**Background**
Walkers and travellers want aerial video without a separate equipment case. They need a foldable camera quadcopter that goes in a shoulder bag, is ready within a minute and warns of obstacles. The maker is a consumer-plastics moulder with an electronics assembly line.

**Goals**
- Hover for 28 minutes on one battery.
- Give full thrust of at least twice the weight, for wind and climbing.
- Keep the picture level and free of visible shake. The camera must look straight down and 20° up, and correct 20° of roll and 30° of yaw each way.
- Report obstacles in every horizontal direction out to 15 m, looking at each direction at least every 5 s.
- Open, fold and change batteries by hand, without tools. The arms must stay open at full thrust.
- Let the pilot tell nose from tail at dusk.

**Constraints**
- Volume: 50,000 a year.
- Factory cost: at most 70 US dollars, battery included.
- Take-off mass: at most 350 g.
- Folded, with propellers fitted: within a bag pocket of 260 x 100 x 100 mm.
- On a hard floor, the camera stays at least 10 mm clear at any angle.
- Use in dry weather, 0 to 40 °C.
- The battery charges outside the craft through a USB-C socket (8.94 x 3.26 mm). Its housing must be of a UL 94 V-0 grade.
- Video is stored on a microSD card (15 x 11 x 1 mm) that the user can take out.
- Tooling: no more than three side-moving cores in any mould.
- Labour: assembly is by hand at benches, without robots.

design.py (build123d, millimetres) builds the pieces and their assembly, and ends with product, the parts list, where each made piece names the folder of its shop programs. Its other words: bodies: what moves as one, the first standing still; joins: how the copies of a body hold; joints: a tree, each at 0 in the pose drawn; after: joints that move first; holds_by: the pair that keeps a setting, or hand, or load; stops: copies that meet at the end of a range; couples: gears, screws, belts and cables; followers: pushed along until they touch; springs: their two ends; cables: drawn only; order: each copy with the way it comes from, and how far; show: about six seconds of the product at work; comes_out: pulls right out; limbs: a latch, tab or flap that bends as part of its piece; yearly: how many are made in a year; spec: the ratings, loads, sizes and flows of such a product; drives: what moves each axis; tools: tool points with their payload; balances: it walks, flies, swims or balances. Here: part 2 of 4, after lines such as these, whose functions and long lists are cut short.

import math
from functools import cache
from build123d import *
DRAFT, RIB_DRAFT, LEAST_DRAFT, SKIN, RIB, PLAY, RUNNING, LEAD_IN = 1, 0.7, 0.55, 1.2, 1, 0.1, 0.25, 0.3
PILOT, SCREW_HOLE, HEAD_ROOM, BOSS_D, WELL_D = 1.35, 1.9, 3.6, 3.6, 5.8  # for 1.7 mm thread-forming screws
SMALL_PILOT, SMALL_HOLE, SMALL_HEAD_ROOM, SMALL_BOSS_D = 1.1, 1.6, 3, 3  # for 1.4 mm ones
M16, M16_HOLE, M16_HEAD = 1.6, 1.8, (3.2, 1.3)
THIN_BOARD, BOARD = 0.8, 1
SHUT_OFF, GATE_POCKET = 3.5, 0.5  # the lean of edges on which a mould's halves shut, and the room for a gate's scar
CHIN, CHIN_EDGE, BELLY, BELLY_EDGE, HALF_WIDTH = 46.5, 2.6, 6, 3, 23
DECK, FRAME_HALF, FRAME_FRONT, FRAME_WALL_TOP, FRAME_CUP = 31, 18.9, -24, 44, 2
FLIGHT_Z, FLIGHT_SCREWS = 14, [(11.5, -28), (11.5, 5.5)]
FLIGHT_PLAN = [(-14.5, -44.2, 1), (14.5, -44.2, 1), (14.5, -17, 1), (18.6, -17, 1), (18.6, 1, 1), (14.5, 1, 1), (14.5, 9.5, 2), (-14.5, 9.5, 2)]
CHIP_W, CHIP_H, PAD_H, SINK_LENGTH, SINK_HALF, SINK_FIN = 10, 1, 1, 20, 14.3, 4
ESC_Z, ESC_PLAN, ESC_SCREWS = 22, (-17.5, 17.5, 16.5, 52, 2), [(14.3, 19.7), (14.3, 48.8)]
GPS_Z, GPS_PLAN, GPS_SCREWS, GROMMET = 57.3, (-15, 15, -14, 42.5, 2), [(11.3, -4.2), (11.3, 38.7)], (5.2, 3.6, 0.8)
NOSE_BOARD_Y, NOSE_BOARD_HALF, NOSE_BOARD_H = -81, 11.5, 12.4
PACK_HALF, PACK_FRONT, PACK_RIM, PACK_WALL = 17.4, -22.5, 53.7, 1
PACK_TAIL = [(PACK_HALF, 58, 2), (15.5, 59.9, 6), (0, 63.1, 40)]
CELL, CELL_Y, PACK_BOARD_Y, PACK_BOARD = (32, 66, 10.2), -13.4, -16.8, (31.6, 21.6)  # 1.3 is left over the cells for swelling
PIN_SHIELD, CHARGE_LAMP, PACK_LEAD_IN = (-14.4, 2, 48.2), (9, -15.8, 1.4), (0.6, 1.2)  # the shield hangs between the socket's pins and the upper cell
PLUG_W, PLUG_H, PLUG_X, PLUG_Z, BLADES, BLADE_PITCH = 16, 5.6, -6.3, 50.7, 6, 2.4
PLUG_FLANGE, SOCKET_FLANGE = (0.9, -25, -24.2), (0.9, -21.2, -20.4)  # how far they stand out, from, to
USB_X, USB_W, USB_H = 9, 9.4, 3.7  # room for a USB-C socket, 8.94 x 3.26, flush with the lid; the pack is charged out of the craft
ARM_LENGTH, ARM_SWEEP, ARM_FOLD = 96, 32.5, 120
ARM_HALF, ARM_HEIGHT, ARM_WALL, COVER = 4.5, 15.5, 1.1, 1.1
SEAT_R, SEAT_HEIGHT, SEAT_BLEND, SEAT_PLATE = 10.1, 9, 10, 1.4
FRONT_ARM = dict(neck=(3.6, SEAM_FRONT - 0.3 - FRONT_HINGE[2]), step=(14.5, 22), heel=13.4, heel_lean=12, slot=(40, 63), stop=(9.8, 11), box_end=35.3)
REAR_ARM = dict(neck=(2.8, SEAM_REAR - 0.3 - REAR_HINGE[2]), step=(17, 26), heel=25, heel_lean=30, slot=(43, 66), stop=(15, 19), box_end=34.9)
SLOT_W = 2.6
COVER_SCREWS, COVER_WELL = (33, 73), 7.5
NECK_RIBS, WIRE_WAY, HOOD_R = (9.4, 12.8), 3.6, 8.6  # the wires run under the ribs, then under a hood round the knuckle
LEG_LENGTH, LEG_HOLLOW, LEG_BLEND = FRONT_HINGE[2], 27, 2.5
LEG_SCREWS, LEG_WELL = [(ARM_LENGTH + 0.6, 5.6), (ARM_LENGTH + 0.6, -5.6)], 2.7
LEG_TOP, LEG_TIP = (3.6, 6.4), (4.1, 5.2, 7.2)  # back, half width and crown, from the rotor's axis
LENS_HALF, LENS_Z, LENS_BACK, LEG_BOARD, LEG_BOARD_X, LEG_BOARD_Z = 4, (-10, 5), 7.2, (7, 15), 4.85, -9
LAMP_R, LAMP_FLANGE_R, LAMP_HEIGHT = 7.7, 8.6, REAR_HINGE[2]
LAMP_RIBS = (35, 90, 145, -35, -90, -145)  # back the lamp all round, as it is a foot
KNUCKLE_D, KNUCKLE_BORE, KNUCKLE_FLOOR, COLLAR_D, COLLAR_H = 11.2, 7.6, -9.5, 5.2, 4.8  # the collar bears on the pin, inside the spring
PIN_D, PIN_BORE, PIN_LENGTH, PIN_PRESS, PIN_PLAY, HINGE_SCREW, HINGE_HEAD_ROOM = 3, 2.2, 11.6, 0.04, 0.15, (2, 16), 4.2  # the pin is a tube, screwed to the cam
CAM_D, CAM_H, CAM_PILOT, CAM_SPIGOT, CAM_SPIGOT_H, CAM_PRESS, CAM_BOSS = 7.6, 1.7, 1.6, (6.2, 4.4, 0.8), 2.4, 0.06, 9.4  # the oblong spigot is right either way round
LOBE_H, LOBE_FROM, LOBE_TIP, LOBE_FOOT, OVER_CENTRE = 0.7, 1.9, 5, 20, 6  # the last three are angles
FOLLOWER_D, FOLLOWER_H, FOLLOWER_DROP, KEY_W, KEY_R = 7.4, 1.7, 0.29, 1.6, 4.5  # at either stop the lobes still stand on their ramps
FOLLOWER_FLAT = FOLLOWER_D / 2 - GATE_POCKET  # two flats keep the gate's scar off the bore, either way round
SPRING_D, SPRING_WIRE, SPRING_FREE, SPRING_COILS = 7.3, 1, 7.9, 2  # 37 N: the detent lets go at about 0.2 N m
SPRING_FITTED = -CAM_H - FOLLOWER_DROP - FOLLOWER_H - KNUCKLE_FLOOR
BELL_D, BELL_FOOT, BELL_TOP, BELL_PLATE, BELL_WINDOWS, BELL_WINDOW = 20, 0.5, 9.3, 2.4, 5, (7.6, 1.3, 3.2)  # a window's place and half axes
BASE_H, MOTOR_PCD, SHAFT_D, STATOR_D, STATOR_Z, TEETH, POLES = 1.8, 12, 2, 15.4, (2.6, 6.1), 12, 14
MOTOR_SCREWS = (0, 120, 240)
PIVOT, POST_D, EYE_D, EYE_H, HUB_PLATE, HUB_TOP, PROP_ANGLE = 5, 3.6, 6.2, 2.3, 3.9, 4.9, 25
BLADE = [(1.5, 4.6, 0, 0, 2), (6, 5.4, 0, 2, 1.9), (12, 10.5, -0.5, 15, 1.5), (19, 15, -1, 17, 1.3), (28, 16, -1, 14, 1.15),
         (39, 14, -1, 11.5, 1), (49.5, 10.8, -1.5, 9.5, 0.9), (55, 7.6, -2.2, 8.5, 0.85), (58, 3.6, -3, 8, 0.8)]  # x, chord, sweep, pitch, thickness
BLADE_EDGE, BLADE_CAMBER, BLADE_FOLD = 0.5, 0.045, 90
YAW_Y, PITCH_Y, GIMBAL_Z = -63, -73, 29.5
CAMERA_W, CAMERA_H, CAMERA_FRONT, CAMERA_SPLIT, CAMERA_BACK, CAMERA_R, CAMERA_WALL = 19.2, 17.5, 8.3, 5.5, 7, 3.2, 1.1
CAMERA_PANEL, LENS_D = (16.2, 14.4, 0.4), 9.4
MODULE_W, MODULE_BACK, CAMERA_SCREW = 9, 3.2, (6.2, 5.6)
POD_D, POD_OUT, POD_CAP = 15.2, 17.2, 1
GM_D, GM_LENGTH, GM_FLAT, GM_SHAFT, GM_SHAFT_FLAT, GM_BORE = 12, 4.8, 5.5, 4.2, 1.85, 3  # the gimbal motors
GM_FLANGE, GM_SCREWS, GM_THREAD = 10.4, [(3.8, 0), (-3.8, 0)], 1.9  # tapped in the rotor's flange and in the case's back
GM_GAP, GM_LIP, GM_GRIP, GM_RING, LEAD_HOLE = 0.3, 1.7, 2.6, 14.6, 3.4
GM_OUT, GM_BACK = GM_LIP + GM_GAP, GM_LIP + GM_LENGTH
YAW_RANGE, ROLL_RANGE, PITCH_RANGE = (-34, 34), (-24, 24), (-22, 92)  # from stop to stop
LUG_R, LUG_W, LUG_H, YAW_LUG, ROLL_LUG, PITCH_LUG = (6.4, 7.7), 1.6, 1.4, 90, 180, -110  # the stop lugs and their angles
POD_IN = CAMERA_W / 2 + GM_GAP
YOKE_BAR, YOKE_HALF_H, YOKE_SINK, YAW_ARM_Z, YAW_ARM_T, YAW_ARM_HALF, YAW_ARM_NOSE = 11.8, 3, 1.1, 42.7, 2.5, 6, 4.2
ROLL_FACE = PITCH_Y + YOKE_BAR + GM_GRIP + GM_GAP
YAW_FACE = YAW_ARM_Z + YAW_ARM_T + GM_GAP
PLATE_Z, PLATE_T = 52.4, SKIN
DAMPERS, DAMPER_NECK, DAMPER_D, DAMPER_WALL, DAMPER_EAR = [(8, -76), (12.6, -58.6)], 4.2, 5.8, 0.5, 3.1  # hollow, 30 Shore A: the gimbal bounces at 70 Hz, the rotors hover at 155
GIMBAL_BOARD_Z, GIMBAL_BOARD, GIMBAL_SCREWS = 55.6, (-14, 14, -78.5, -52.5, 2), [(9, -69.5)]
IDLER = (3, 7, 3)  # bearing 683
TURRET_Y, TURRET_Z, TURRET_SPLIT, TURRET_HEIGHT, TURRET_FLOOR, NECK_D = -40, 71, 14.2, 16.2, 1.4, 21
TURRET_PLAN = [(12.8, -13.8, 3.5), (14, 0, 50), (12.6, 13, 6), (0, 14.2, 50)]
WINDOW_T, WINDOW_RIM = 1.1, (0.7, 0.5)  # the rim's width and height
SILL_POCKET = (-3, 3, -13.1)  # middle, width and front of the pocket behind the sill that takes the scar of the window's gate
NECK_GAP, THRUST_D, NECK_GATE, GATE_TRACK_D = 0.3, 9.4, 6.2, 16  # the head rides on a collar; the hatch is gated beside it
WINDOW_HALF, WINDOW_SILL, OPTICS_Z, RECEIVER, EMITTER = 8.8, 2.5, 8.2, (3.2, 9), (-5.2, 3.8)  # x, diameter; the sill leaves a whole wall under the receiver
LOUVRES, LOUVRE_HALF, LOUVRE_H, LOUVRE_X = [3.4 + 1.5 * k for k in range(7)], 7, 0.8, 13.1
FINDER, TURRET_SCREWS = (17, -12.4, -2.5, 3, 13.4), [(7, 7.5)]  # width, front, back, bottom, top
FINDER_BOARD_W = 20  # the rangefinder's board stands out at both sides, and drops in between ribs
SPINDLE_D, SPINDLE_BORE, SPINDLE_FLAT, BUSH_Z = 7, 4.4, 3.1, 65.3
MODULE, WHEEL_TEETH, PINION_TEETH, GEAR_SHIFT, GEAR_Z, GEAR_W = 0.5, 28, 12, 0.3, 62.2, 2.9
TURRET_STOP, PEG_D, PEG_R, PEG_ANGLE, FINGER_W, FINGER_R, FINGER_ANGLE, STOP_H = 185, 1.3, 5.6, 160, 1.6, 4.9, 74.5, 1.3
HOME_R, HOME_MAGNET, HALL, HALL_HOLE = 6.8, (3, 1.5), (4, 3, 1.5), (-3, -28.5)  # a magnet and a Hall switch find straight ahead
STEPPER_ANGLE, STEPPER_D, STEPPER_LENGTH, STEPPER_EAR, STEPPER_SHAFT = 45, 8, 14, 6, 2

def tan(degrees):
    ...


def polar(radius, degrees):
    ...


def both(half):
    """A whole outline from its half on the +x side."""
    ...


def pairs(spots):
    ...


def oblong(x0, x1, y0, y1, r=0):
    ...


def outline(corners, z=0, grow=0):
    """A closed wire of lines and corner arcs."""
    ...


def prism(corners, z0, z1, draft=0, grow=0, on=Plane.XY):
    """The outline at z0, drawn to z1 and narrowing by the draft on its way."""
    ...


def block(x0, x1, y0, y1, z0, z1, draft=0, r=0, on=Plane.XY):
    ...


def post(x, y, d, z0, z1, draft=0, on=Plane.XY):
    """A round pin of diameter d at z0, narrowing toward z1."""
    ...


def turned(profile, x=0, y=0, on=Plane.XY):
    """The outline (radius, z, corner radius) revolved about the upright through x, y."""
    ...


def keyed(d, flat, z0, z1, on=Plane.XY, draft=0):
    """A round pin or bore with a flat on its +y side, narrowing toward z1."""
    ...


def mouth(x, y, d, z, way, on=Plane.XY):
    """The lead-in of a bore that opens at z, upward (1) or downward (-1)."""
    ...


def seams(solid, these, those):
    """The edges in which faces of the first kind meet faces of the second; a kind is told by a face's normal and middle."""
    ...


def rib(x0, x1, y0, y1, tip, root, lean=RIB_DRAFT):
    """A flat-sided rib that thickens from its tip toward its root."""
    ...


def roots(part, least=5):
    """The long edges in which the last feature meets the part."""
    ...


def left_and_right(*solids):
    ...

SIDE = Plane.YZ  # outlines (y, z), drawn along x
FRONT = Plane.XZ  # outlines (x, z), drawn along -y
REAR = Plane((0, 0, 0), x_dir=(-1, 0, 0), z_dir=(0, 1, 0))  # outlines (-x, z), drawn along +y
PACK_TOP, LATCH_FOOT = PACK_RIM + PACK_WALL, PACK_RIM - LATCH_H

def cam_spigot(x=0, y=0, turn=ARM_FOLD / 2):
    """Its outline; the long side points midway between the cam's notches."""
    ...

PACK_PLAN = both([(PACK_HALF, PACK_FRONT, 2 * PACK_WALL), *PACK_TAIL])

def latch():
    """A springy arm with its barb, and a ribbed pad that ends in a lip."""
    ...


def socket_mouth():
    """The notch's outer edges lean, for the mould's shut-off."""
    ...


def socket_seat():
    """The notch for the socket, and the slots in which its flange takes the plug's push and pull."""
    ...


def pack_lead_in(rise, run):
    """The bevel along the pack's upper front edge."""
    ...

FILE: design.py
def make_battery_tray():
    floor, cell_end = DECK + PACK_WALL, CELL_Y + CELL[1] + 0.3
    with BuildPart() as room:
        add(prism(PACK_PLAN, PACK_RIM + 1, floor, LEAST_DRAFT, 0.01 - PACK_WALL))
        fillet(room.edges().group_by(Axis.Z)[0], PACK_WALL / 2)
        add(left_and_right(rib(7.6, 8.4, cell_end + PLAY, 62, floor + 16, floor - 0.5, LEAST_DRAFT)), mode=Mode.SUBTRACT)  # behind the cells
        fillet(roots(room), PACK_WALL / 4)
    with BuildPart() as tray:
        add(prism(PACK_PLAN, PACK_RIM, DECK, LEAST_DRAFT))
        fillet(tray.edges().group_by(Axis.Z)[0], 1.5 * PACK_WALL)  # also leads the pack into its tunnel
        add(room.part, mode=Mode.SUBTRACT)
        add(left_and_right(latch(),
                           block(14.6, PACK_HALF - 0.6, PACK_BOARD_Y + PLAY, CELL_Y - PLAY, floor - 0.5, floor + 9, LEAST_DRAFT),  # between board and cells
                           block(14.6, PACK_HALF - 0.6, SOCKET_FLANGE[2] + 0.8, PACK_BOARD_Y - THIN_BOARD - PLAY, floor - 0.5, floor + 9, LEAST_DRAFT)))
        add([block(x - 1.5, x + 1.5, PACK_FRONT + 0.6, SOCKET_FLANGE[2] + SKIN, PACK_RIM, floor - 0.5, -LEAST_DRAFT) for x in (PLUG_X + side * (PLUG_W / 2 + 1) for side in (1, -1))])  # the socket's cheeks
        add([*socket_seat(), socket_mouth()], mode=Mode.SUBTRACT)
    return tray.part


def make_battery_lid():
    with BuildPart() as lid:
        add(prism(PACK_PLAN, PACK_RIM, PACK_TOP, 3))
        with BuildSketch(Plane.XY.offset(PACK_RIM)):  # a tongue locates it for welding
            add(Face(outline(PACK_PLAN, 0, -PACK_WALL - PLAY)))
            add(Face(outline(both([(PACK_HALF, PACK_FRONT), (PACK_HALF, 58.8, 5), PACK_TAIL[-1]]), 0, -PACK_WALL - PLAY - 1.2)), mode=Mode.SUBTRACT)
            with Locations((0, CELL_Y - 2)):
                Rectangle(2 * PACK_HALF, 10, align=(Align.CENTER, Align.MAX), mode=Mode.SUBTRACT)
        extrude(amount=0.9, dir=(0, 0, -1))
        add(block(*PIN_SHIELD[:2], CELL_Y - 1.4, CELL_Y - 0.3, PACK_RIM + 0.3, PIN_SHIELD[2], RIB_DRAFT))
        add([pack_lead_in(*PACK_LEAD_IN), post(*CHARGE_LAMP, PACK_RIM - 1, PACK_TOP + 1)], mode=Mode.SUBTRACT)
        face = PACK_BOARD_Y - THIN_BOARD
        add(block(USB_X - USB_W / 2, USB_X + USB_W / 2, face - USB_H + 0.1, face + 0.1, PACK_RIM - 2, PACK_TOP + 1, r=0.3), mode=Mode.SUBTRACT)
    return lid.part


# ---------------------------------------------------------------- arms
def arm_plan(start):
    """The beam from x = start, blending into the round seat."""
    lean = 40
    step = (180 + 2 * lean) / 3
    blend = ARM_LENGTH - SEAT_R * math.sin(math.radians(lean)) - (SEAT_R * math.cos(math.radians(lean)) - ARM_HALF) / tan(lean)
    rim = [polar(SEAT_R / math.cos(math.radians(step / 2)), k * step) for k in (-1, 0, 1)]
    return [(start, -ARM_HALF), (blend, -ARM_HALF, SEAT_BLEND), *((ARM_LENGTH + x, y, SEAT_R) for x, y in rim), (blend, ARM_HALF, SEAT_BLEND), (start, ARM_HALF)]


def arm_skin(arm, inset=0.0):
    """The beam with its neck and seat, or with an inset the room in it."""
    top, neck, (near, far) = ARM_HEIGHT - inset, arm["neck"][1] - inset, arm["step"]
    seat = SEAT_HEIGHT - inset * SEAT_PLATE / ARM_WALL
    foot = COVER - bool(inset)
    with BuildPart() as skin:
        add(prism(arm_plan(-inset), foot, ARM_HEIGHT + 1, DRAFT, bool(inset) * tan(DRAFT) - inset))
        add(prism([(-5, -5), (115, -5), (115, seat), (ARM_LENGTH - 12.4 - inset * 0.6, seat, 1.5 + inset), (ARM_LENGTH - 15.6 - inset * 0.6, top, 2.5 - inset), (-5, top)], -12, 12, on=FRONT), mode=Mode.INTERSECT)
        slant = (far - near) / (2 * ARM_HALF)
        edge = [((near + far) / 2 + slant * y + inset * 0.6 - 1, y) for y in (-8, 8)]
        add(prism([(-9, -8), *edge, (-9, 8)], neck, ARM_HEIGHT + 2, -25), mode=Mode.SUBTRACT)
        if inset:  # where the flanks meet the top
            fillet(seams(skin.part, lambda way, _: way.Z > 0.1, lambda way, at: abs(way.Z) < 0.1 and at.X > inset), inset / 2)
    return skin.part


def wire_hood(bottom, inset=0.0):
    """The quarter ring that leads the wires round the knuckle, or with an inset the way under it."""
    foot, top = bottom - inset, bottom + WIRE_WAY + ARM_WALL * (not inset)
    return post(0, 0, 2 * (HOOD_R - inset), foot, top, DRAFT) & block(-inset, 12, 0 if inset else ARM_HALF - 0.8, 12, foot, top, DRAFT if inset else SHUT_OFF)


def lens_window(grow=0.0):
    return prism(oblong(-LENS_HALF, LENS_HALF, *LENS_Z, 1.6), ARM_LENGTH + LENS_BACK - bool(grow), ARM_LENGTH + 12, grow=grow, on=SIDE)


def lens_notch(z0, z1, lean=RIB_DRAFT):
    """The lens's window in the arm or in the leg: it widens a little toward their seam."""
    half = LENS_HALF + PLAY / 2
    wide = half + abs(z1 - z0) * tan(lean)
    return prism([(-wide, z0), (wide, z0), (half, z1, 1.6), (-half, z1, 1.6)], ARM_LENGTH + LENS_BACK - 1, ARM_LENGTH + 12, on=SIDE)


def arm_body(arm, front):
    bottom, top = arm["neck"]
    floor = top + 0.3 + KNUCKLE_FLOOR
    with BuildPart() as body:
        add(arm_skin(arm))
        add(arm_skin(arm, ARM_WALL), mode=Mode.SUBTRACT)
        add(block(-9, arm["heel"] - 1, -8, 8, bottom, -1, -arm["heel_lean"]), mode=Mode.SUBTRACT)
        for side in (1, -1):  # the beam's bevelled edges
            add(prism([(side * (ARM_HALF - 1.2), ARM_HEIGHT + 0.5), (side * (ARM_HALF + 0.5), ARM_HEIGHT + 0.5), (side * (ARM_HALF + 0.5), ARM_HEIGHT - 1.2)], 10, ARM_LENGTH - 12, on=SIDE), mode=Mode.SUBTRACT)
        core = post(0, 0, KNUCKLE_D + 0.1, bottom, top - 0.5, -DRAFT)
        add([post(0, 0, KNUCKLE_D, bottom, top, DRAFT), core & arm_skin(arm, ARM_WALL / 2), wire_hood(bottom)])  # the knuckle is drafted both ways
        add(wire_hood(bottom, RIB) - core, mode=Mode.SUBTRACT)
        add([post(x, 0, BOSS_D - 0.2, COVER_WELL, ARM_HEIGHT - 0.5, -RIB_DRAFT) for x in COVER_SCREWS])
        over, inner, end = bottom + WIRE_WAY, ARM_HALF - 0.8, NECK_RIBS[-1] + 1.2  # the neck is boxed in above its wires
        add([block(3, end, -inner, -1.9, bottom, top - 0.5, -RIB_DRAFT), block(3, end, 2, inner, over, top - 0.5, -RIB_DRAFT), *(block(x, x + 1.2, -3, 3, over, top - 0.5, -RIB_DRAFT) for x in NECK_RIBS)])
        if front:
            add([post(x, y, BOSS_D - 0.2, LEG_WELL, SEAT_HEIGHT - 0.5, -RIB_DRAFT) for x, y in LEG_SCREWS])
            add([post(x, y, PILOT + 0.06, LEG_WELL - 1, SEAT_HEIGHT - SEAT_PLATE - 0.3, LEAST_DRAFT) for x, y in LEG_SCREWS], mode=Mode.SUBTRACT)
        else:  # ribs that hold the lamp board down
            rib = block(7.4, SEAT_R - 0.6, -0.5, 0.5, COVER + RIB + THIN_BOARD + PLAY / 2, SEAT_HEIGHT - 0.5, -RIB_DRAFT)
            add([rib.rotate(Axis.Z, turn).translate((ARM_LENGTH, 0)) for turn in LAMP_RIBS])
        add([post(0, 0, KNUCKLE_BORE, floor, top + 1, -LEAST_DRAFT) - post(0, 0, COLLAR_D, floor, floor + COLLAR_H, RIB_DRAFT), mouth(0, 0, KNUCKLE_BORE, top, 1),
             post(0, 0, PIN_D + PIN_PLAY, 0, floor), post(0, 0, PIN_D + PIN_PLAY, floor - 0.5, top, -LEAST_DRAFT), mouth(0, 0, PIN_D + PIN_PLAY, bottom, -1),
             block(-KEY_R - PLAY, KEY_R + PLAY, -KEY_W / 2 - PLAY, KEY_W / 2 + PLAY, floor + COLLAR_H + PLAY, top + 1, -LEAST_DRAFT),
             block(*arm["slot"], -SLOT_W / 2, SLOT_W / 2, ARM_HEIGHT - 2, ARM_HEIGHT + 1, r=SLOT_W / 2)], mode=Mode.SUBTRACT)
        add([post(x, 0, PILOT + 0.06, COVER_WELL - 1, ARM_HEIGHT - ARM_WALL - 0.4, LEAST_DRAFT) for x in COVER_SCREWS], mode=Mode.SUBTRACT)
        with Locations((ARM_LENGTH, 0, SEAT_HEIGHT)):
            Hole(2.6, SEAT_PLATE + 0.5)  # pilots the motor's base
            with Locations(*(polar(MOTOR_PCD / 2, turn) for turn in MOTOR_SCREWS)):
                Hole(M16_HOLE / 2, SEAT_PLATE + 0.5)
            with Locations((-6.6, 0)):
                Hole(1.4, SEAT_PLATE + 0.5)  # for the phase wires
        if front:
            add(lens_notch(COVER - 1, LENS_Z[1] + PLAY / 2, SHUT_OFF), mode=Mode.SUBTRACT)
    return body.part


@cache
def make_front_arm_left():
    return arm_body(FRONT_ARM, True)


def make_front_arm_right():
    with BuildPart() as arm:
        add(make_front_arm_left())
        mirror(about=Plane.XZ, mode=Mode.REPLACE)
    return arm.part


@cache
def make_rear_arm_right():
    return arm_body(REAR_ARM, False)


def make_rear_arm_left():
    with BuildPart() as arm:
        add(make_rear_arm_right())
        mirror(about=Plane.XZ, mode=Mode.REPLACE)
    return arm.part


def cover_wells(grow=0.0, spots=tuple((x, 0) for x in COVER_SCREWS), top=COVER_WELL):
    return [post(x, y, HEAD_ROOM + 2 * grow, top - COVER * (1 - grow), 0.5 if grow == 1 else -3, -RIB_DRAFT) for x, y in spots]


def arm_cover(arm):
    inner = ARM_HALF - ARM_WALL - PLAY
    with BuildPart() as cover:
        add(prism(arm_plan(arm["heel"]), COVER, 0, 4))
        add(cover_wells(1))
        add([block(x0, x1, side * inner, side * (inner - 0.9), COVER - 0.5, COVER + 1) for side in (1, -1) for x0, x1 in ((COVER_SCREWS[0] + 4.5, COVER_SCREWS[1] - 4.5), (COVER_SCREWS[1] + 4.5, ARM_LENGTH - 14))])
        add([*cover_wells(), *(post(x, 0, SCREW_HOLE, 0, COVER_WELL + 1) for x in COVER_SCREWS)], mode=Mode.SUBTRACT)
    return cover.part


def leg_skin(inset=0.0, length=LEG_LENGTH):
    """The tapered leg, or with an inset the room in it."""
    sections = []
    for z in (COVER + bool(inset) * 0.5 - 0.3 * (not inset), -length):
        t = (COVER - z) / (COVER + LEG_LENGTH)
        back, half, crown = (a + (b - a) * t for a, b in zip((*LEG_TOP, SEAT_R - 0.1), LEG_TIP))
        back, half, crown, radius = ARM_LENGTH + back + inset, half - inset, ARM_LENGTH + crown - inset, SEAT_R - 0.1 - inset
        edge = crown - radius + math.sqrt(radius ** 2 - half ** 2)
        corners = [(edge, half, z), (back, half, z), (back, -half, z), (edge, -half, z)]
        sections.append(Wire([Edge.make_three_point_arc(corners[3], (crown, 0, z), corners[0]), *(Edge.make_line(a, b) for a, b in zip(corners, corners[1:]))]))
    return Solid.make_loft(sections, ruled=True)


def make_leg():
    with BuildPart() as foot:
        add(leg_skin())
        chamfer(foot.edges().group_by(Axis.Z)[0], 0.6)
    with BuildPart() as leg:
        add(arm_cover(FRONT_ARM))
        add(foot.part)
        back = ARM_LENGTH + LEG_TOP[0]
        add(prism([(back + 0.5, 0.5), (back - LEG_BLEND - 0.2, 0.5), (back - LEG_BLEND - 0.2, 0), (back, 0, LEG_BLEND), (back + 0.04, -LEG_BLEND - 0.2), (back + 0.5, -LEG_BLEND - 0.2)], -7, 7, on=FRONT)
            & block(back - 5, back + 1, 0.05 - LEG_TOP[1], LEG_TOP[1] - 0.05, 0.5, -5, 1.6))
        add(leg_skin(ARM_WALL, LEG_HOLLOW) - block(ARM_LENGTH, ARM_LENGTH + 12, -0.5, 0.5, LEG_BOARD_Z - 1.2, -LEG_HOLLOW - 1, -RIB_DRAFT), mode=Mode.SUBTRACT)
        add([*cover_wells(1, LEG_SCREWS, LEG_WELL), *(block(ARM_LENGTH - 7, back + 1, side * 2.2, side * 3.4, COVER - 0.5, LEG_WELL + 0.9, RIB_DRAFT) for side in (1, -1))])  # ribs carry a knock to the screws
        add([*cover_wells(0, LEG_SCREWS, LEG_WELL), *(post(x, y, SCREW_HOLE, 0, LEG_WELL + 1) for x, y in LEG_SCREWS)], mode=Mode.SUBTRACT)
        add(lens_notch(COVER + 1, LENS_Z[0] - PLAY / 2), mode=Mode.SUBTRACT)
    return leg.part


def make_leg_lens():
    with BuildPart() as lens:
        add(leg_skin())
        add(post(ARM_LENGTH, 0, 2 * SEAT_R - 0.3, COVER - 0.4, SEAT_HEIGHT, DRAFT))
        add(lens_window(), mode=Mode.INTERSECT)
    return lens.part


def make_rear_cover():
    with BuildPart() as cover:
        add(arm_cover(REAR_ARM))
        with Locations((ARM_LENGTH, 0, COVER)):
            Hole(LAMP_R + PLAY)
    return cover.part


def lamp_dome(inset=0.0):
    return turned([(0, COVER + 0.5 + 2 * inset), (LAMP_R - inset, COVER + 0.5 + 2 * inset), (LAMP_R - 0.2 - inset, -3.2 + inset * 0.3, 4 - inset), (3.4 - inset * 0.5, inset - LAMP_HEIGHT, 3 - inset), (0, inset - LAMP_HEIGHT)])


def make_rear_lamp():
    with BuildPart() as lamp:
        add(lamp_dome())
        add(post(0, 0, 2 * LAMP_FLANGE_R, COVER, COVER + RIB))
        add(lamp_dome(1.1) - block(-0.5, 0.5, -9, 9, -1.5, -9, -DRAFT), mode=Mode.SUBTRACT)  # a web parts the two LEDs
    return lamp.part


# ---------------------------------------------------------------- hinges, z = 0 at the shells' seam
def lobes(z, turn=0, start=LOBE_FROM):
    """Two opposite ridges that stand on z; their ramps run toward the axis."""
    tip, foot = tan(LOBE_TIP), tan(LOBE_FOOT) + (tan(LOBE_FOOT) - tan(LOBE_TIP)) * PLAY / LOBE_H
    with BuildPart() as ridge:
        for r in (start, CAM_D / 2 + 0.5):
            with BuildSketch(SIDE.offset(r)):
                Polygon((-r * foot, z - PLAY), (r * foot, z - PLAY), (r * tip, z + LOBE_H), (-r * tip, z + LOBE_H), align=None)
        loft(ruled=True)
    return [ridge.part.rotate(Axis.Z, turn + half) for half in (0, 180)]


def make_hinge_cam():
    with BuildPart() as cam:
        add(post(0, 0, CAM_D, 0, -CAM_H))
        add(prism(cam_spigot(), 0, CAM_SPIGOT_H))
        chamfer(cam.edges().group_by(Axis.Z)[-1], LEAD_IN)
        for turn in (-OVER_CENTRE, ARM_FOLD + OVER_CENTRE):  # a pair of notches beyond each stop
            add(lobes(-CAM_H, turn, LOBE_FROM - 0.3), mode=Mode.SUBTRACT)
        add(post(0, 0, CAM_PILOT + 0.05, -CAM_H, CAM_SPIGOT_H, LEAST_DRAFT), mode=Mode.SUBTRACT)
    return cam.part


def make_hinge_follower():
    foot = -CAM_H - FOLLOWER_H
    with BuildPart() as follower:
        add(post(0, 0, FOLLOWER_D, foot, -CAM_H))
        chamfer(follower.edges().group_by(Axis.Z)[0], LEAD_IN)
        add([lobe & post(0, 0, FOLLOWER_D - 0.2, foot, 0) for lobe in lobes(-CAM_H)])
        add(block(-KEY_R, KEY_R, -KEY_W / 2, KEY_W / 2, foot, -CAM_H))
        add(post(0, 0, PIN_D + 0.2, foot - 1, 0), mode=Mode.SUBTRACT)
        add(block(-FOLLOWER_D, FOLLOWER_D, -FOLLOWER_FLAT, FOLLOWER_FLAT, foot, 0), mode=Mode.INTERSECT)
    return follower.part


def make_hinge_spring():
    with BuildPart() as spring:
        with BuildSketch():
            Circle(SPRING_D / 2)
            Circle(SPRING_D / 2 - SPRING_WIRE, mode=Mode.SUBTRACT)
        extrude(amount=SPRING_FITTED)
    return spring.part


def make_hinge_pin():
    with BuildPart() as pin:
        with BuildSketch():
            Circle(PIN_D / 2)
            Circle(PIN_BORE / 2, mode=Mode.SUBTRACT)
        extrude(amount=PIN_LENGTH)
    return pin.part

# ---------------------------------------------------------------- propellers, z = 0 on the bell
def blade_line(x, chord, sweep, pitch, thickness):
    """Trailing edge, middle and leading edge of the mean line at one station."""
    (dy, dz), camber = polar(chord / 2, pitch), BLADE_CAMBER * chord * min(0.2 + pitch / 8, 1)
    z = max((RUNNING + EYE_H) / 2 + 0.02 * max(x - 6, 0), dz + 0.6)
    return Vector(x, sweep - dy, z - dz), Vector(x, sweep, z + camber), Vector(x, sweep + dy, z + dz)


@cache
def make_blade_ccw():
    sections = []
    for row in BLADE:
        (tail, middle, lead), body, edge = blade_line(*row), Vector(0, 0, row[4] / 2), Vector(0, 0, max(BLADE_EDGE, row[4] - row[1] / 6) / 2)
        sections.append(Wire([Edge.make_three_point_arc(tail + edge, middle + body, lead + edge), Edge.make_line(lead + edge, lead - edge),
                              Edge.make_three_point_arc(lead - edge, middle - body, tail - edge), Edge.make_line(tail - edge, tail + edge)]))
    with BuildPart() as blade:
        add(Solid.make_loft(sections))
        add(post(0, 0, EYE_D, RUNNING / 2, EYE_H + RUNNING / 2))
        add(post(0, 0, POST_D + RUNNING, -1, 4), mode=Mode.SUBTRACT)
    return blade.part


def make_blade_cw():
    with BuildPart() as blade:
        add(make_blade_ccw())
        mirror(about=Plane.XZ, mode=Mode.REPLACE)
    return blade.part


def make_prop_hub():
    under = EYE_H + RUNNING
    with BuildPart() as hub:
        with BuildSketch(Plane.XY.offset(under)):
            SlotCenterToCenter(2 * PIVOT, EYE_D)
            Circle(5.4)
        extrude(amount=HUB_PLATE - under)
        add(turned([(0, under), (3.3, under), (3.2, HUB_TOP - 0.5, 0.3), (2.4, HUB_TOP - 0.4), (2.2, HUB_TOP), (0, HUB_TOP)]))
        add([post(x, 0, POST_D, 0, under + 0.2) for x in (PIVOT, -PIVOT)])
        chamfer(hub.edges().group_by(Axis.Z)[0], 0.2)
        add(mouth(0, 0, SHAFT_D, under, -1), mode=Mode.SUBTRACT)
        with Locations((0, 0, HUB_TOP)):
            Hole(SHAFT_D / 2 + 0.03)
            with Locations((PIVOT, 0), (-PIVOT, 0)):
                Hole(M16_HOLE / 2)
    return hub.part


# ---------------------------------------------------------------- gimbal
LEFT = Plane((0, 0, 0), x_dir=(0, -1, 0), z_dir=(-1, 0, 0))  # outlines (-y, z), drawn along -x


def motor_cup(face, on):
    """The keyed cup, open at face, to whose floor a gimbal motor is screwed."""
    floor = face + GM_BACK
    holes = [post(x, y, d, floor - 1, floor + 3, on=on) for x, y, d in ((0, 0, LEAD_HOLE), *((*at, M16_HOLE) for at in GM_SCREWS))]
    return [keyed(GM_D + PLAY, GM_FLAT + PLAY / 2, floor, face - 0.2, on, -LEAST_DRAFT), *holes]


def shaft_hole(z0, z1, on):
    return keyed(GM_SHAFT + PLAY / 2, GM_SHAFT_FLAT + PLAY / 4, z0, z1, on)


def flange_holes(z0, z1, on):
    return [shaft_hole(z0, z1, on), *(post(x, y, M16_HOLE, z0, z1, on=on) for x, y in GM_SCREWS)]


def stop_lug(angle, z0, z1, on):
    return on * block(*LUG_R, -LUG_W / 2, LUG_W / 2, z0, z1).rotate(Axis.Z, angle)


def stop_notch(angle, swing, z0, z1, on):
    """The way of the lug at that angle; its ends are the stops."""
    side = lambda r, end: tuple(Vector(r, (end - 0.5) * LUG_W).rotate(Axis.Z, angle + swing[end]))[:2]
    return prism([side(4, 0), side(12, 0), polar(16, angle + sum(swing) / 2), side(12, 1), side(4, 1)], z0, z1, on=on)


def make_gimbal_plate():
    """About the yaw axis."""
    (x0, y0), (x1, y1) = [(x, y - YAW_Y) for x, y in DAMPERS]
    bosses = [(x, y - YAW_Y) for x, y in pairs(GIMBAL_SCREWS)]
    with BuildPart() as plate:
        add(prism(both([(x0 + DAMPER_EAR, y0 - DAMPER_EAR, 3), (x0 + 3.4, y1 - 3.6, 1.5), (x1 + DAMPER_EAR, y1 - DAMPER_EAR, 2.8), (x1 + DAMPER_EAR, y1 + DAMPER_EAR, 3), (6, 8.6, 4)]), PLATE_Z, PLATE_Z + PLATE_T))
        add(post(0, 0, GM_RING, YAW_FACE, PLATE_Z + 0.5, -DRAFT))
        add([post(x, y, SMALL_BOSS_D, GIMBAL_BOARD_Z, PLATE_Z + 0.5, -DRAFT) for x, y in bosses] + [post(x, y, SMALL_BOSS_D, PLATE_Z - 1.6, PLATE_Z + 0.5, -DRAFT) for x, y in bosses])
        add([post(x, 6.4, 1.6, GIMBAL_BOARD_Z, PLATE_Z + 0.5, -DRAFT) for x in (5.5, -5.5)])
        add([*motor_cup(YAW_FACE, Plane.XY), post(0, 0, GM_D, YAW_FACE + GM_BACK + SKIN, GIMBAL_BOARD_Z), stop_notch(YAW_LUG, YAW_RANGE, YAW_FACE - 1, YAW_FACE + LUG_H, Plane.XY)], mode=Mode.SUBTRACT)
        add([post(x, y, SMALL_PILOT - 0.04, GIMBAL_BOARD_Z - 3.7, GIMBAL_BOARD_Z + 1, -LEAST_DRAFT) for x, y in bosses], mode=Mode.SUBTRACT)
        with Locations(*((x, y - YAW_Y, PLATE_Z + PLATE_T) for x, y in pairs(DAMPERS))):
            Hole(DAMPER_NECK / 2)
    return plate.part


def make_damper():
    """A hollow ball between two necks; the upper half mirrors the lower one."""
    neck, ball, low, middle = DAMPER_NECK / 2, DAMPER_D / 2, CHIN + SKIN, (CHIN + SKIN + PLATE_Z) / 2
    bore, waist = neck - DAMPER_WALL, low + 0.5
    with BuildPart() as damper:
        with BuildSketch(Plane.XZ):
            with BuildLine():
                Polyline((bore, waist), (bore, CHIN - 1.2), (neck, CHIN - 1.2), (neck + 0.6, CHIN - 0.4), (neck + 0.6, CHIN), (neck, CHIN), (neck, low), (neck + 0.25, low), (neck + 0.25, waist))
                TangentArc((ball, middle), (neck + 0.25, waist), tangent=(0, -1))
                TangentArc((ball - DAMPER_WALL, middle), (bore, waist), tangent=(0, -1))
                mirror(about=Plane.XZ.offset(-middle))
            make_face()
        revolve(axis=Axis.Z)
    return damper.part


def make_yaw_link():
    """About the point where the yaw and roll axes cross."""
    face, low = ROLL_FACE - YAW_Y, YAW_ARM_Z - GIMBAL_Z
    back, high, wide = face + GM_BACK + SKIN, low + YAW_ARM_T, YAW_ARM_HALF + PLAY
    with BuildPart() as arm:
        add(prism(both([(YAW_ARM_HALF - PLAY, -YAW_ARM_NOSE, 3.5), (wide, face)]), low - 1, high))
        add(prism([(face, low - face * tan(RIB_DRAFT)), (face, high), (-5, high), (-5, low + 5 * tan(RIB_DRAFT))], -7, 7, on=SIDE), mode=Mode.INTERSECT)
    with BuildPart() as link:
        add(post(0, 0, GM_RING, face, back, DRAFT, REAR))
        add(block(-wide, wide, 3, high, face, face + 2, on=REAR))
        add(prism([(face + 1, 6.4), (back - 0.3, 6.4), (back - 0.3, 7.4), (LUG_R[1], high), (face + 1, high)], -1, 1, on=SIDE) & block(-0.85, 0.85, 0, 20, face + 1, back, DRAFT, on=REAR))  # web
        add([arm.part, stop_lug(YAW_LUG, high, high + LUG_H, Plane.XY)])
        add([*motor_cup(face, REAR), stop_notch(ROLL_LUG, ROLL_RANGE, face - 0.2, face + LUG_H, REAR), *flange_holes(low - 1, high + 1, Plane.XY)], mode=Mode.SUBTRACT)
    return link.part


def pod_rooms():
    """The motor's seat in the left pod with its cable notch, and the bearing's seat in the right one."""
    lip = POD_IN + GM_LIP
    motor = [keyed(GM_D + PLAY, GM_FLAT + PLAY / 2, lip, POD_OUT + 1, SIDE, -LEAST_DRAFT), post(0, 0, GM_FLANGE + 0.4, POD_IN - 0.2, lip + 0.5, on=SIDE), block(5, 9, -1.6, 1.6, POD_OUT - 0.8, POD_OUT + 1, on=SIDE)]
    idler = post(0, 0, GM_D + PLAY, lip, POD_OUT + 1, -RIB_DRAFT, LEFT) - post(0, 0, IDLER[1] + 2.4, lip - 1, lip + IDLER[2], DRAFT, LEFT)
    return motor, [idler, post(0, 0, IDLER[1] + 0.03, lip, POD_OUT, on=LEFT), post(0, 0, IDLER[1] - 1.2, POD_IN - 0.2, lip + 1, on=LEFT)]


def bar_holes(reach=1):
    """The holes for the roll motor; its screws' heads are sunk clear of the camera."""
    half, r = GM_SCREWS[0][0] + M16_HEAD[0] / 2 + PLAY, M16_HEAD[0] / 2 + PLAY
    return [prism(oblong(-half, half, -r, r, r), YOKE_BAR - reach, YOKE_BAR + YOKE_SINK, on=REAR), *flange_holes(YOKE_BAR - reach, YOKE_BAR + GM_GRIP, REAR)]


def make_yoke():
    """About the point where the roll and pitch axes cross."""
    back = YOKE_BAR + GM_GRIP
    plan = both([(13.2, 6.6), (15.6, 6.6), (15.6, back - 3.4, 3), (12, back, 3)])[1:-1] + [(-13.2, 6.6), (-13.2, YOKE_BAR - 2, 1), (-11.2, YOKE_BAR, 1), (11.2, YOKE_BAR, 1), (13.2, YOKE_BAR - 2, 1), (13.2, 6.6)]
    with BuildPart() as yoke:
        add(post(0, 0, POD_D, -POD_OUT, POD_OUT, on=SIDE))
        add([block(-POD_IN, POD_IN, -9, 9, 0, z, -RIB_DRAFT) for z in (9, -9)], mode=Mode.SUBTRACT)
        add([prism(plan, 0, z, DRAFT) for z in (YOKE_HALF_H, -YOKE_HALF_H)])
        add([post(0, 0, 7.4, YOKE_BAR + 0.1, back - 0.1, on=REAR), stop_lug(ROLL_LUG, back - 0.5, back + LUG_H, REAR)])
        for room in pod_rooms():
            add(room, mode=Mode.SUBTRACT)
        add(bar_holes(), mode=Mode.SUBTRACT)
        rebate = stop_notch(PITCH_LUG, PITCH_RANGE, -POD_OUT, 0, SIDE) & block(-CAMERA_W / 2 - LUG_H - 0.1, 0, -9, 9, 0, -9, -RIB_DRAFT)
        add(rebate - post(0, 0, 2 * LUG_R[0] - 0.4, -POD_OUT, 0, on=SIDE), mode=Mode.SUBTRACT)
    return yoke.part


def make_pod_cap():
    """z = 0 on the pod's rim."""
    with BuildPart() as cap:
        with BuildSketch():
            Circle(POD_D / 2)
        extrude(amount=POD_CAP)
        chamfer(cap.edges().group_by(Axis.Z)[-1], 0.5)
        with BuildSketch():  # four arcs of a spigot; the cable passes between them
            Circle(GM_D / 2)
            Circle(GM_D / 2 - RIB, mode=Mode.SUBTRACT)
            Rectangle(GM_D + 1, 2 * GM_FLAT - 0.2, mode=Mode.INTERSECT)
            Rectangle(GM_D + 1, 3.6, mode=Mode.SUBTRACT)
            Rectangle(5, GM_D + 1, mode=Mode.SUBTRACT)
        extrude(amount=-0.7)
    return cap.part


CAMERA_PLAN = oblong(-CAMERA_W / 2, CAMERA_W / 2, -CAMERA_H / 2, CAMERA_H / 2, CAMERA_R)
CAMERA_SCREWS = [CAMERA_SCREW, (-CAMERA_SCREW[0], -CAMERA_SCREW[1])]  # seen from behind
CAMERA_SEAT = MODULE_BACK + 0.4


def camera_skin(inset=0.0):
    edge = CAMERA_BACK - 1.2 - inset * 0.6
    return prism(CAMERA_PLAN, -CAMERA_SPLIT - bool(inset), edge, RIB_DRAFT, -inset, REAR).fuse(prism(CAMERA_PLAN, edge, CAMERA_BACK - inset, 40, -inset - (edge + CAMERA_SPLIT + bool(inset)) * tan(RIB_DRAFT), REAR))


def camera_counterbores(grow=0.0):
    return [post(x, z, SMALL_HEAD_ROOM + 2 * grow, CAMERA_SEAT + 1.2 * (1 - grow), CAMERA_BACK + 1, -DRAFT, REAR) for x, z in CAMERA_SCREWS]


def make_camera_case():
    """About the point where the roll and pitch axes cross."""
    cheek = CAMERA_W / 2 - GM_GRIP
    with BuildPart() as room:
        add(camera_skin(CAMERA_WALL))
        add(camera_counterbores(1), mode=Mode.SUBTRACT)
        add(left_and_right(block(cheek, 12, -3.5, 3.5, -3.6, 9, -DRAFT, 1, REAR)), mode=Mode.SUBTRACT)
        add([block(-2.5, 2.5, side * (MODULE_W / 2 - 0.9), side * (MODULE_W / 2 + 0.3), MODULE_BACK + THIN_BOARD, 9, -DRAFT, on=REAR) for side in (1, -1)], mode=Mode.SUBTRACT)  # behind the gyro board
        add([block(-0.5, 0.5, side * (MODULE_W / 2 + 0.15), side * 10, -1, 9, -RIB_DRAFT, on=REAR) for side in (1, -1)], mode=Mode.SUBTRACT)  # keep the module square
    with BuildPart() as case:
        add([camera_skin(), stop_lug(PITCH_LUG, -cheek, -CAMERA_W / 2 - LUG_H + 0.2, SIDE)])
        add(room.part, mode=Mode.SUBTRACT)
        add([*camera_counterbores(), *(post(x, z, SMALL_HOLE, CAMERA_SEAT - 1, CAMERA_BACK, on=REAR) for x, z in CAMERA_SCREWS)], mode=Mode.SUBTRACT)
        add([shaft_hole(cheek - 0.5, 12, SIDE), post(0, 0, IDLER[0] + PLAY / 2, cheek - 0.5, 12, on=LEFT)], mode=Mode.SUBTRACT)
    return case.part


def make_camera_bezel():
    inside = CAMERA_SPLIT + 0.8
    with BuildPart() as bezel:
        add(prism(CAMERA_PLAN, CAMERA_SPLIT, CAMERA_FRONT, 2, on=FRONT))
        chamfer(bezel.edges().group_by(Axis.Y)[0], 0.6)
        add(prism(CAMERA_PLAN, CAMERA_SPLIT - 1, inside, 2, -CAMERA_WALL, FRONT), mode=Mode.SUBTRACT)
        add([post(x, z, SMALL_BOSS_D - 0.1, CAMERA_SEAT, -inside - 0.3, -RIB_DRAFT, REAR) for x, z in CAMERA_SCREWS])
        add([post(x, z, SMALL_PILOT, CAMERA_SEAT + 1, CAMERA_SEAT - 5, on=REAR) for x, z in CAMERA_SCREWS], mode=Mode.SUBTRACT)
        with BuildSketch(FRONT.offset(CAMERA_FRONT)):
            RectangleRounded(*CAMERA_PANEL[:2], 2.3)
        extrude(amount=-CAMERA_PANEL[2], mode=Mode.SUBTRACT)
        add(post(0, 0, LENS_D + PLAY, 0, CAMERA_FRONT, on=FRONT), mode=Mode.SUBTRACT)
    return bezel.part


# ---------------------------------------------------------------- turret, z = 0 under its floor
def turret_skin(inset=0.0):
    edge, top = 1.8 + inset * 0.5, TURRET_SPLIT + bool(inset)
    return prism(both(TURRET_PLAN), top, edge, DRAFT, -inset).fuse(prism(both(TURRET_PLAN), edge, inset, 45, -inset - (top - edge) * tan(DRAFT)))


def turret_counterbores(grow=0.0):
    return [post(x, y, HEAD_ROOM + 2 * grow, 1.6 + SKIN * grow, -1, -DRAFT) for x, y in pairs(TURRET_SCREWS)]


def window_notch(grow=0.0):
    half, top = WINDOW_HALF + grow, TURRET_SPLIT + (1 if grow else -PLAY / 2)
    wide = half + (top - WINDOW_SILL) * tan(RIB_DRAFT)
    return [(-half, WINDOW_SILL - grow, 1.8), (half, WINDOW_SILL - grow, 1.8), (wide, top), (-wide, top)]


def louvres(reach=16):
    return [prism(oblong(-LOUVRE_HALF, LOUVRE_HALF, z, z + LOUVRE_H), LOUVRE_X + (z - LOUVRES[3]) * tan(DRAFT), reach, on=SIDE) for z in LOUVRES]


def gate_track():
    """The groove under the floor, round the thrust collar, that passes over the scar of the hatch's gate."""
    return post(0, 0, GATE_TRACK_D, -1, NECK_GAP, 10) - post(0, 0, THRUST_D, -2, 1)


def make_turret_body():
    width, front, back, bottom, _ = FINDER
    end, stop = GEAR_Z - TURRET_Z, back - BOARD - 1.5 * PLAY
    with BuildPart() as room:
        add(turret_skin(TURRET_FLOOR))
        add(turret_counterbores(1), mode=Mode.SUBTRACT)
        add(post(0, HOME_R, HOME_MAGNET[0] + 2.4, TURRET_FLOOR + RIB, 0, -DRAFT) - post(0, HOME_R, HOME_MAGNET[0] + PLAY, TURRET_FLOOR, 5, -DRAFT), mode=Mode.SUBTRACT)
        add(left_and_right(block(5, 6, -16, back + 1.2, bottom, 0, -DRAFT), block(5, 6, back + PLAY, back + 1.6, 8, 0, -RIB_DRAFT),  # cradle of the rangefinder
                           block(width / 2 + 0.2, 16, stop - RIB, stop, 8, 0, -RIB_DRAFT)), mode=Mode.SUBTRACT)
    with BuildPart() as body:
        add(turret_skin())
        add(room.part, mode=Mode.SUBTRACT)
        add(gate_track(), mode=Mode.SUBTRACT)
        add([post(0, 0, THRUST_D, -NECK_GAP, NECK_GAP), post(0, 0, SPINDLE_D + 0.14, 0.5, end + GEAR_W, LEAST_DRAFT), keyed(SPINDLE_D, SPINDLE_FLAT, end, end + GEAR_W)])
        chamfer(body.edges().group_by(Axis.Z)[0], 0.2)
        add(post(0, 0, SPINDLE_BORE - 0.2, end - 1, 2, -RIB_DRAFT), mode=Mode.SUBTRACT)
        add([prism(window_notch(PLAY / 2), 11.8, 16, on=FRONT), *left_and_right(*louvres()), *turret_counterbores()], mode=Mode.SUBTRACT)
        add([post(x, y, SCREW_HOLE, 0, 4) for x, y in pairs(TURRET_SCREWS)], mode=Mode.SUBTRACT)
        middle, wide, lip = SILL_POCKET
        add(block(middle - wide / 2, middle + wide / 2, lip, FINDER[1] + 1, WINDOW_SILL - PLAY / 2 - GATE_POCKET, WINDOW_SILL, -DRAFT), mode=Mode.SUBTRACT)
    return body.part


def make_turret_cap():
    crown, seat = 160, 1.6 + SKIN
    with BuildPart() as cap:
        add(prism(both(TURRET_PLAN), TURRET_SPLIT, TURRET_SPLIT + 0.4, DRAFT))
        add(prism(both(TURRET_PLAN), TURRET_SPLIT + 0.4, TURRET_HEIGHT + 0.3, 45, -0.4 * tan(DRAFT)))
        with BuildSketch(Plane.XZ):
            with Locations((0, TURRET_HEIGHT - crown)):
                Circle(crown)
            with Locations((0, TURRET_SPLIT - 5)):
                Rectangle(25, 10, align=Align.MIN, mode=Mode.INTERSECT)
        revolve(axis=Axis.Z, mode=Mode.INTERSECT)
        with BuildSketch(Plane.XY.offset(TURRET_SPLIT)):  # lip
            add(Face(outline(both(TURRET_PLAN), 0, -SKIN - 0.35)))
            add(Face(outline(both(TURRET_PLAN), 0, -SKIN - 0.35 - RIB)), mode=Mode.SUBTRACT)
            with Locations((0, -12)):
                Rectangle(2 * WINDOW_HALF + 1, 6, mode=Mode.SUBTRACT)
        extrude(amount=-1.2)
        add(left_and_right(block(4, 5, FINDER[1] + 1.5, FINDER[2] - 1, TURRET_SPLIT + 0.3, FINDER[4])))
        add([post(x, y, BOSS_D, seat, TURRET_SPLIT + 0.3, -RIB_DRAFT) for x, y in pairs(TURRET_SCREWS)])
        add([post(x, y, PILOT, seat - 1, seat + 6.5) for x, y in pairs(TURRET_SCREWS)], mode=Mode.SUBTRACT)
    return cap.part


def make_turret_window():
    with BuildPart() as window:
        with BuildSketch(FRONT.offset(-FINDER[1])):
            add(Face(outline(window_notch())))
            for x, d in (RECEIVER, EMITTER):
                with Locations((x, OPTICS_Z)):
                    Circle(d / 2 + PLAY, mode=Mode.SUBTRACT)
        extrude(amount=WINDOW_T)
        with BuildSketch(FRONT.offset(WINDOW_T - FINDER[1])):
            add(Face(outline(window_notch())))
            add(Face(outline([(x, z, 1.8) for x, z, *_ in window_notch()], grow=-WINDOW_RIM[0])), mode=Mode.SUBTRACT)
        extrude(amount=WINDOW_RIM[1])
    return window.part


def gear_outline(teeth, shift, turn):
    """Involute teeth of 20 degrees, with 0.24 module of backlash for the pair; one tooth points along turn."""
    pitch, angle = MODULE * teeth / 2, math.radians(20)
    base, tip, root = pitch * math.cos(angle), pitch + MODULE * (1 + shift), pitch - MODULE * (1.25 - shift)
    involute = lambda r: math.tan(a := math.acos(min(base / r, 1))) - a
    half = lambda r: math.degrees((math.pi / 2 + 2 * shift * math.tan(angle) - 0.12) / teeth + involute(pitch) - involute(r))
    radii, edges = [root + (tip - root) * k / 4 for k in range(5)], []
    for k in range(teeth):
        at, step = turn + 360 * k / teeth, 360 / teeth
        rise, fall = [Vector(polar(r, at - half(r))) for r in radii], [Vector(polar(r, at + half(r))) for r in reversed(radii)]
        edges += [Edge.make_spline(rise), Edge.make_line(rise[-1], fall[0]), Edge.make_spline(fall), Edge.make_line(fall[-1], polar(root, at + step - half(root)))]
    return Face(Wire(edges))


def make_turret_wheel():
    with BuildPart() as wheel:
        extrude(gear_outline(WHEEL_TEETH, -GEAR_SHIFT, STEPPER_ANGLE + 180 / WHEEL_TEETH), GEAR_W, dir=(0, 0, 1))
        add([post(*polar(PEG_R, STEPPER_ANGLE + side * PEG_ANGLE), PEG_D, GEAR_W, GEAR_W + STOP_H) for side in (1, -1)])
        add(keyed(SPINDLE_D + PLAY, SPINDLE_FLAT + PLAY / 2, -1, GEAR_W + 1), mode=Mode.SUBTRACT)
    return wheel.part


def make_turret_pinion():
    teeth = GEAR_W + 0.3  # the fingers pass over the wheel
    with BuildPart() as pinion:
        extrude(gear_outline(PINION_TEETH, GEAR_SHIFT, STEPPER_ANGLE + 180), teeth, dir=(0, 0, 1))
        with BuildSketch(Plane.XY.offset(teeth)):
            Circle(2.3)
            for side in (1, -1):
                with PolarLocations(FINGER_R / 2, 1, STEPPER_ANGLE + side * FINGER_ANGLE):
                    SlotOverall(FINGER_R, FINGER_W)
        extrude(amount=GEAR_W + STOP_H - teeth)
        add([keyed(STEPPER_SHAFT - 0.06, 0.67, -1, GEAR_W + STOP_H + 1), mouth(0, 0, STEPPER_SHAFT - 0.2, 0, -1)], mode=Mode.SUBTRACT)
    return pinion.part


# ---------------------------------------------------------------- boards and heat sink
BOARDS = {  # outline, holes (x, y, d) and thickness
    "flight": (FLIGHT_PLAN, [(*at, 2) for at in pairs(FLIGHT_SCREWS)], BOARD),
    "esc": (oblong(*ESC_PLAN), [(*at, 2) for at in pairs(ESC_SCREWS)], BOARD),
    "satellite": (oblong(*GPS_PLAN), [(*at, GROMMET[1]) for at in pairs(GPS_SCREWS)], THIN_BOARD),
    "gimbal": (oblong(*GIMBAL_BOARD), [(0, YAW_Y, LEAD_HOLE), *((*at, 1.7) for at in pairs(GIMBAL_SCREWS))], THIN_BOARD),
    "gyro": (oblong(-MODULE_W / 2, MODULE_W / 2, -MODULE_W / 2, MODULE_W / 2, 2), [], THIN_BOARD),
    "battery": (oblong(-PACK_BOARD[0] / 2, PACK_BOARD[0] / 2, 0, PACK_BOARD[1], 0.5), [], THIN_BOARD),
    "nose": (oblong(-NOSE_BOARD_HALF, NOSE_BOARD_HALF, 0, NOSE_BOARD_H, 0.5), [], THIN_BOARD),
    "leg": (oblong(-LEG_BOARD[0] / 2, LEG_BOARD[0] / 2, 0, LEG_BOARD[1], 0.5), [], THIN_BOARD),
    "tail": (oblong(-LAMP_FLANGE_R, LAMP_FLANGE_R, -LAMP_FLANGE_R, LAMP_FLANGE_R, LAMP_FLANGE_R), [], THIN_BOARD),
}


def bare_board(name):
    corners, holes, thickness = BOARDS[name]
    with BuildPart() as board:
        with BuildSketch():
            add(Face(outline(corners)))
            for x, y, d in holes:
                with Locations((x, y)):
                    Circle(d / 2, mode=Mode.SUBTRACT)
        extrude(amount=thickness)
    return board.part


def make_flight_board():
    return bare_board("flight")


def make_speed_controller():
    return bare_board("esc")


def make_satellite_board():
    return bare_board("satellite")


def make_gimbal_board():
    return bare_board("gimbal")


def make_gyro_board():
    return bare_board("gyro")


def make_battery_board():
    return bare_board("battery")


def make_nose_lamp_board():
    return bare_board("nose")


def make_leg_lamp_board():
    return bare_board("leg")


def make_rear_lamp_board():
    return bare_board("tail")


def sink_section():
    """Corners (x, z) of the extrusion: a finned bridge over the chip, on two feet."""
    under, foot = CHIP_H + PAD_H - 0.2, FLIGHT_SCREWS[0][0] - 2.2
    top, edge = under + 1.2, foot - 1.2
    fins = [corner for x in (foot - 0.5, 5.3, 1.8) for corner in ((x + 0.55, top), (x + 0.45, top + SINK_FIN), (x - 0.45, top + SINK_FIN), (x - 0.55, top))]
    return both([(edge, under), (edge, 0), (SINK_HALF, 0), (SINK_HALF, 1), (foot + 0.05, 1), *fins])


def make_heat_sink():
    with BuildPart() as sink:
        with BuildSketch(FRONT):
            Polygon(*sink_section(), align=None)
        extrude(amount=SINK_LENGTH / 2, both=True)
        with Locations(*pairs([(FLIGHT_SCREWS[0][0], 0)])):
            Hole(1)
    return sink.part


# ---------------------------------------------------------------- bought parts
def screw(d, length, head, high, tip):
    with BuildPart() as part:
        add(turned([(0, -length), (tip[0] / 2, -length), (d / 2, tip[1] - length), (d / 2, 0), (head / 2, 0), (head / 2, high * 0.5), (head * 0.33, high), (0, high)]))
        with BuildSketch(Plane.XY.offset(high)):
            Rectangle(d, d / 4)
            Rectangle(d / 4, d)
        extrude(amount=-high / 2, mode=Mode.SUBTRACT)
    return part.part


def make_tapping_screw(d, length):
    return screw(d, length, round(1.9 * d, 1), 0.83 * d, (0.3, 0.8 * d))


def make_m16_screw(length):
    return screw(M16, length, *M16_HEAD, (1.2, 0.2))


def ring(outside, inside, z0, z1, edge=0.0):
    with BuildPart() as part:
        with BuildSketch(Plane.XY.offset(z0)):
            Circle(outside / 2)
            if inside:
                Circle(inside / 2, mode=Mode.SUBTRACT)
        extrude(amount=z1 - z0)
        if edge:
            chamfer(part.edges().filter_by(GeomType.CIRCLE), edge)
    return part.part


MOTOR_BEARING, MOTOR_BEARING_Z, MOTOR_TUBE = (SHAFT_D, 5, 2), (0.3, 4.4), 6.4


def make_motor_base():
    with BuildPart() as base:
        with BuildSketch():
            Circle(BELL_D / 2 - 1.2)
            with PolarLocations(7.4, 3, 60):
                Circle(2.8, mode=Mode.SUBTRACT)
            with Locations(*(polar(MOTOR_PCD / 2, turn) for turn in MOTOR_SCREWS)):
                Circle(M16 / 2, mode=Mode.SUBTRACT)
        extrude(amount=BASE_H)
        add(post(0, 0, MOTOR_TUBE, 0, MOTOR_BEARING_Z[1] + MOTOR_BEARING[2]))
        add(post(0, 0, 5.1, 0, -1))
        add([post(0, 0, 4.2, -2, 9), *(post(0, 0, MOTOR_BEARING[1], z, z + MOTOR_BEARING[2]) for z in MOTOR_BEARING_Z)], mode=Mode.SUBTRACT)
    return base.part


def make_motor_stator():
    with BuildPart() as stator:
        with BuildSketch(Plane.XY.offset(STATOR_Z[0])):
            Circle(STATOR_D / 2)
            Circle(STATOR_D / 2 - 0.6, mode=Mode.SUBTRACT)
            with PolarLocations(STATOR_D / 2, TEETH, 180 / TEETH):
                Rectangle(2, 0.9, mode=Mode.SUBTRACT)
            with PolarLocations(5.5, TEETH):
                Rectangle(3.6, 1)
            Circle(4.1)
            Circle(MOTOR_TUBE / 2, mode=Mode.SUBTRACT)
        extrude(amount=STATOR_Z[1] - STATOR_Z[0])
    return stator.part


def make_motor_winding():
    low, high = STATOR_Z
    coil = block(-1.05, 1.05, low - 0.55, high + 0.55, 4.3, 6.9, r=0.7, on=SIDE) - block(-0.5, 0.5, low, high, 4, 7, on=SIDE)
    with BuildPart() as winding:
        add([coil.rotate(Axis.Z, 360 * k / TEETH) for k in range(TEETH)])
        add(ring(9.6, 8, low - 0.7, low - 0.2))
    return winding.part


def make_motor_bell():
    under = BELL_TOP - BELL_PLATE
    with BuildPart() as bell:
        add(turned([(0, -0.8), (SHAFT_D / 2, -0.8), (SHAFT_D / 2, -0.4), (1.7, -0.4), (1.7, 0), (SHAFT_D / 2, 0), (SHAFT_D / 2, under - 0.4), (1.6, under - 0.4), (1.6, under), (BELL_D / 2 - 0.7, under), (BELL_D / 2 - 0.7, BELL_FOOT),
                    (BELL_D / 2, BELL_FOOT), (BELL_D / 2, BELL_TOP, 0.8), (SHAFT_D / 2, BELL_TOP), (SHAFT_D / 2, BELL_TOP + 4), (0, BELL_TOP + 4)]))
        with BuildSketch(Plane.XY.offset(BELL_TOP)):
            with PolarLocations(BELL_WINDOW[0], BELL_WINDOWS, 18):
                Ellipse(*BELL_WINDOW[1:])
            with Locations((PIVOT, 0), (-PIVOT, 0)):
                Circle(M16 / 2)
        extrude(amount=-BELL_PLATE, mode=Mode.SUBTRACT)
    return bell.part


def make_motor_magnets():
    with BuildPart() as magnets:
        add(ring(BELL_D - 1.4, STATOR_D + 0.6, STATOR_Z[0] - 0.2, STATOR_Z[1] + 0.2))
        with PolarLocations(STATOR_D / 2 + 0.3, POLES):
            Box(2, 0.7, 20, mode=Mode.SUBTRACT)
    return magnets.part


def make_gimbal_motor():
    """The case with its wound stator and bearing tube; z = 0 is the face that the shaft leaves."""
    with BuildPart() as case:
        add(keyed(GM_D, GM_FLAT, 0, GM_LENGTH))
        chamfer(case.edges().filter_by(Plane.XY), LEAD_IN)
        add([ring(10.2, 8.4, -1, GM_LENGTH - GM_THREAD - 0.2), post(0, 0, GM_BORE + 0.7, 0, GM_LENGTH), *(post(x, y, M16, GM_LENGTH, GM_LENGTH - GM_THREAD - 0.6) for x, y in GM_SCREWS)], mode=Mode.SUBTRACT)
    return case.part


def make_gimbal_rotor():
    """The flange with its magnet ring, on the hollow shaft."""
    with BuildPart() as rotor:
        add([keyed(GM_SHAFT, GM_SHAFT_FLAT, -GM_OUT - GM_GRIP, -GM_OUT), post(0, 0, GM_FLANGE, -GM_OUT, GM_THREAD - GM_OUT), ring(10, 8.7, -1, GM_LENGTH - GM_THREAD - 0.4), post(0, 0, GM_BORE + 0.6, -1, GM_LENGTH - 0.2)])
        chamfer(rotor.edges().group_by(Axis.Z)[0], 0.2)
        add([post(0, 0, GM_BORE, -5, 6), *(post(x, y, M16, -GM_OUT, GM_THREAD - GM_OUT) for x, y in GM_SCREWS)], mode=Mode.SUBTRACT)
    return rotor.part


def make_camera_module():
    shoulder = -CAMERA_SPLIT - 0.8
    with BuildPart() as module:
        add(block(-MODULE_W / 2, MODULE_W / 2, -MODULE_W / 2, MODULE_W / 2, -1.5, MODULE_BACK, on=REAR))
        add([post(0, 0, LENS_D + 1, shoulder, -1.5, on=REAR), post(0, 0, LENS_D, shoulder - 1.5, shoulder, on=REAR)])
        add([post(0, 0, LENS_D - 1, shoulder - 0.8, shoulder, on=REAR), post(0, 0, LENS_D - 1.6, shoulder - 1.5, shoulder, on=REAR)], mode=Mode.SUBTRACT)
    return module.part


def make_lens(d, rim, dome):
    with BuildPart() as lens:
        with BuildSketch(Plane.XZ):
            with BuildLine():
                Polyline((0, rim + dome), (0, 0), (d / 2, 0), (d / 2, rim))
                TangentArc((0, rim + dome), (d / 2, rim), tangent=(1, 0))
            make_face()
        revolve(axis=Axis.Z)
    return lens.part


def make_rangefinder():
    width, front, back, bottom, top = FINDER
    with BuildPart() as finder:
        add([block(-width / 2, width / 2, front, back, bottom, top), block(-FINDER_BOARD_W / 2, FINDER_BOARD_W / 2, back - BOARD, back, bottom, top)])
        add([post(x, OPTICS_Z, d, -front, 0.5 - front, on=FRONT) for x, d in (RECEIVER, EMITTER)])
    return finder.part


def make_stepper():
    """z = 0 is its flange's face; the ears lie along y."""
    with BuildPart() as stepper:
        with BuildSketch():
            SlotCenterToCenter(2 * STEPPER_EAR, 3.6, rotation=90)
            with Locations((0, STEPPER_EAR), (0, -STEPPER_EAR)):
                Circle(M16 / 2, mode=Mode.SUBTRACT)
        extrude(amount=-2)
        add([post(0, 0, STEPPER_D, 0, -STEPPER_LENGTH), post(0, 0, 4, 0, 1)])
        add(post(0, 0, STEPPER_SHAFT + 0.05, -3, 2), mode=Mode.SUBTRACT)
    return stepper.part
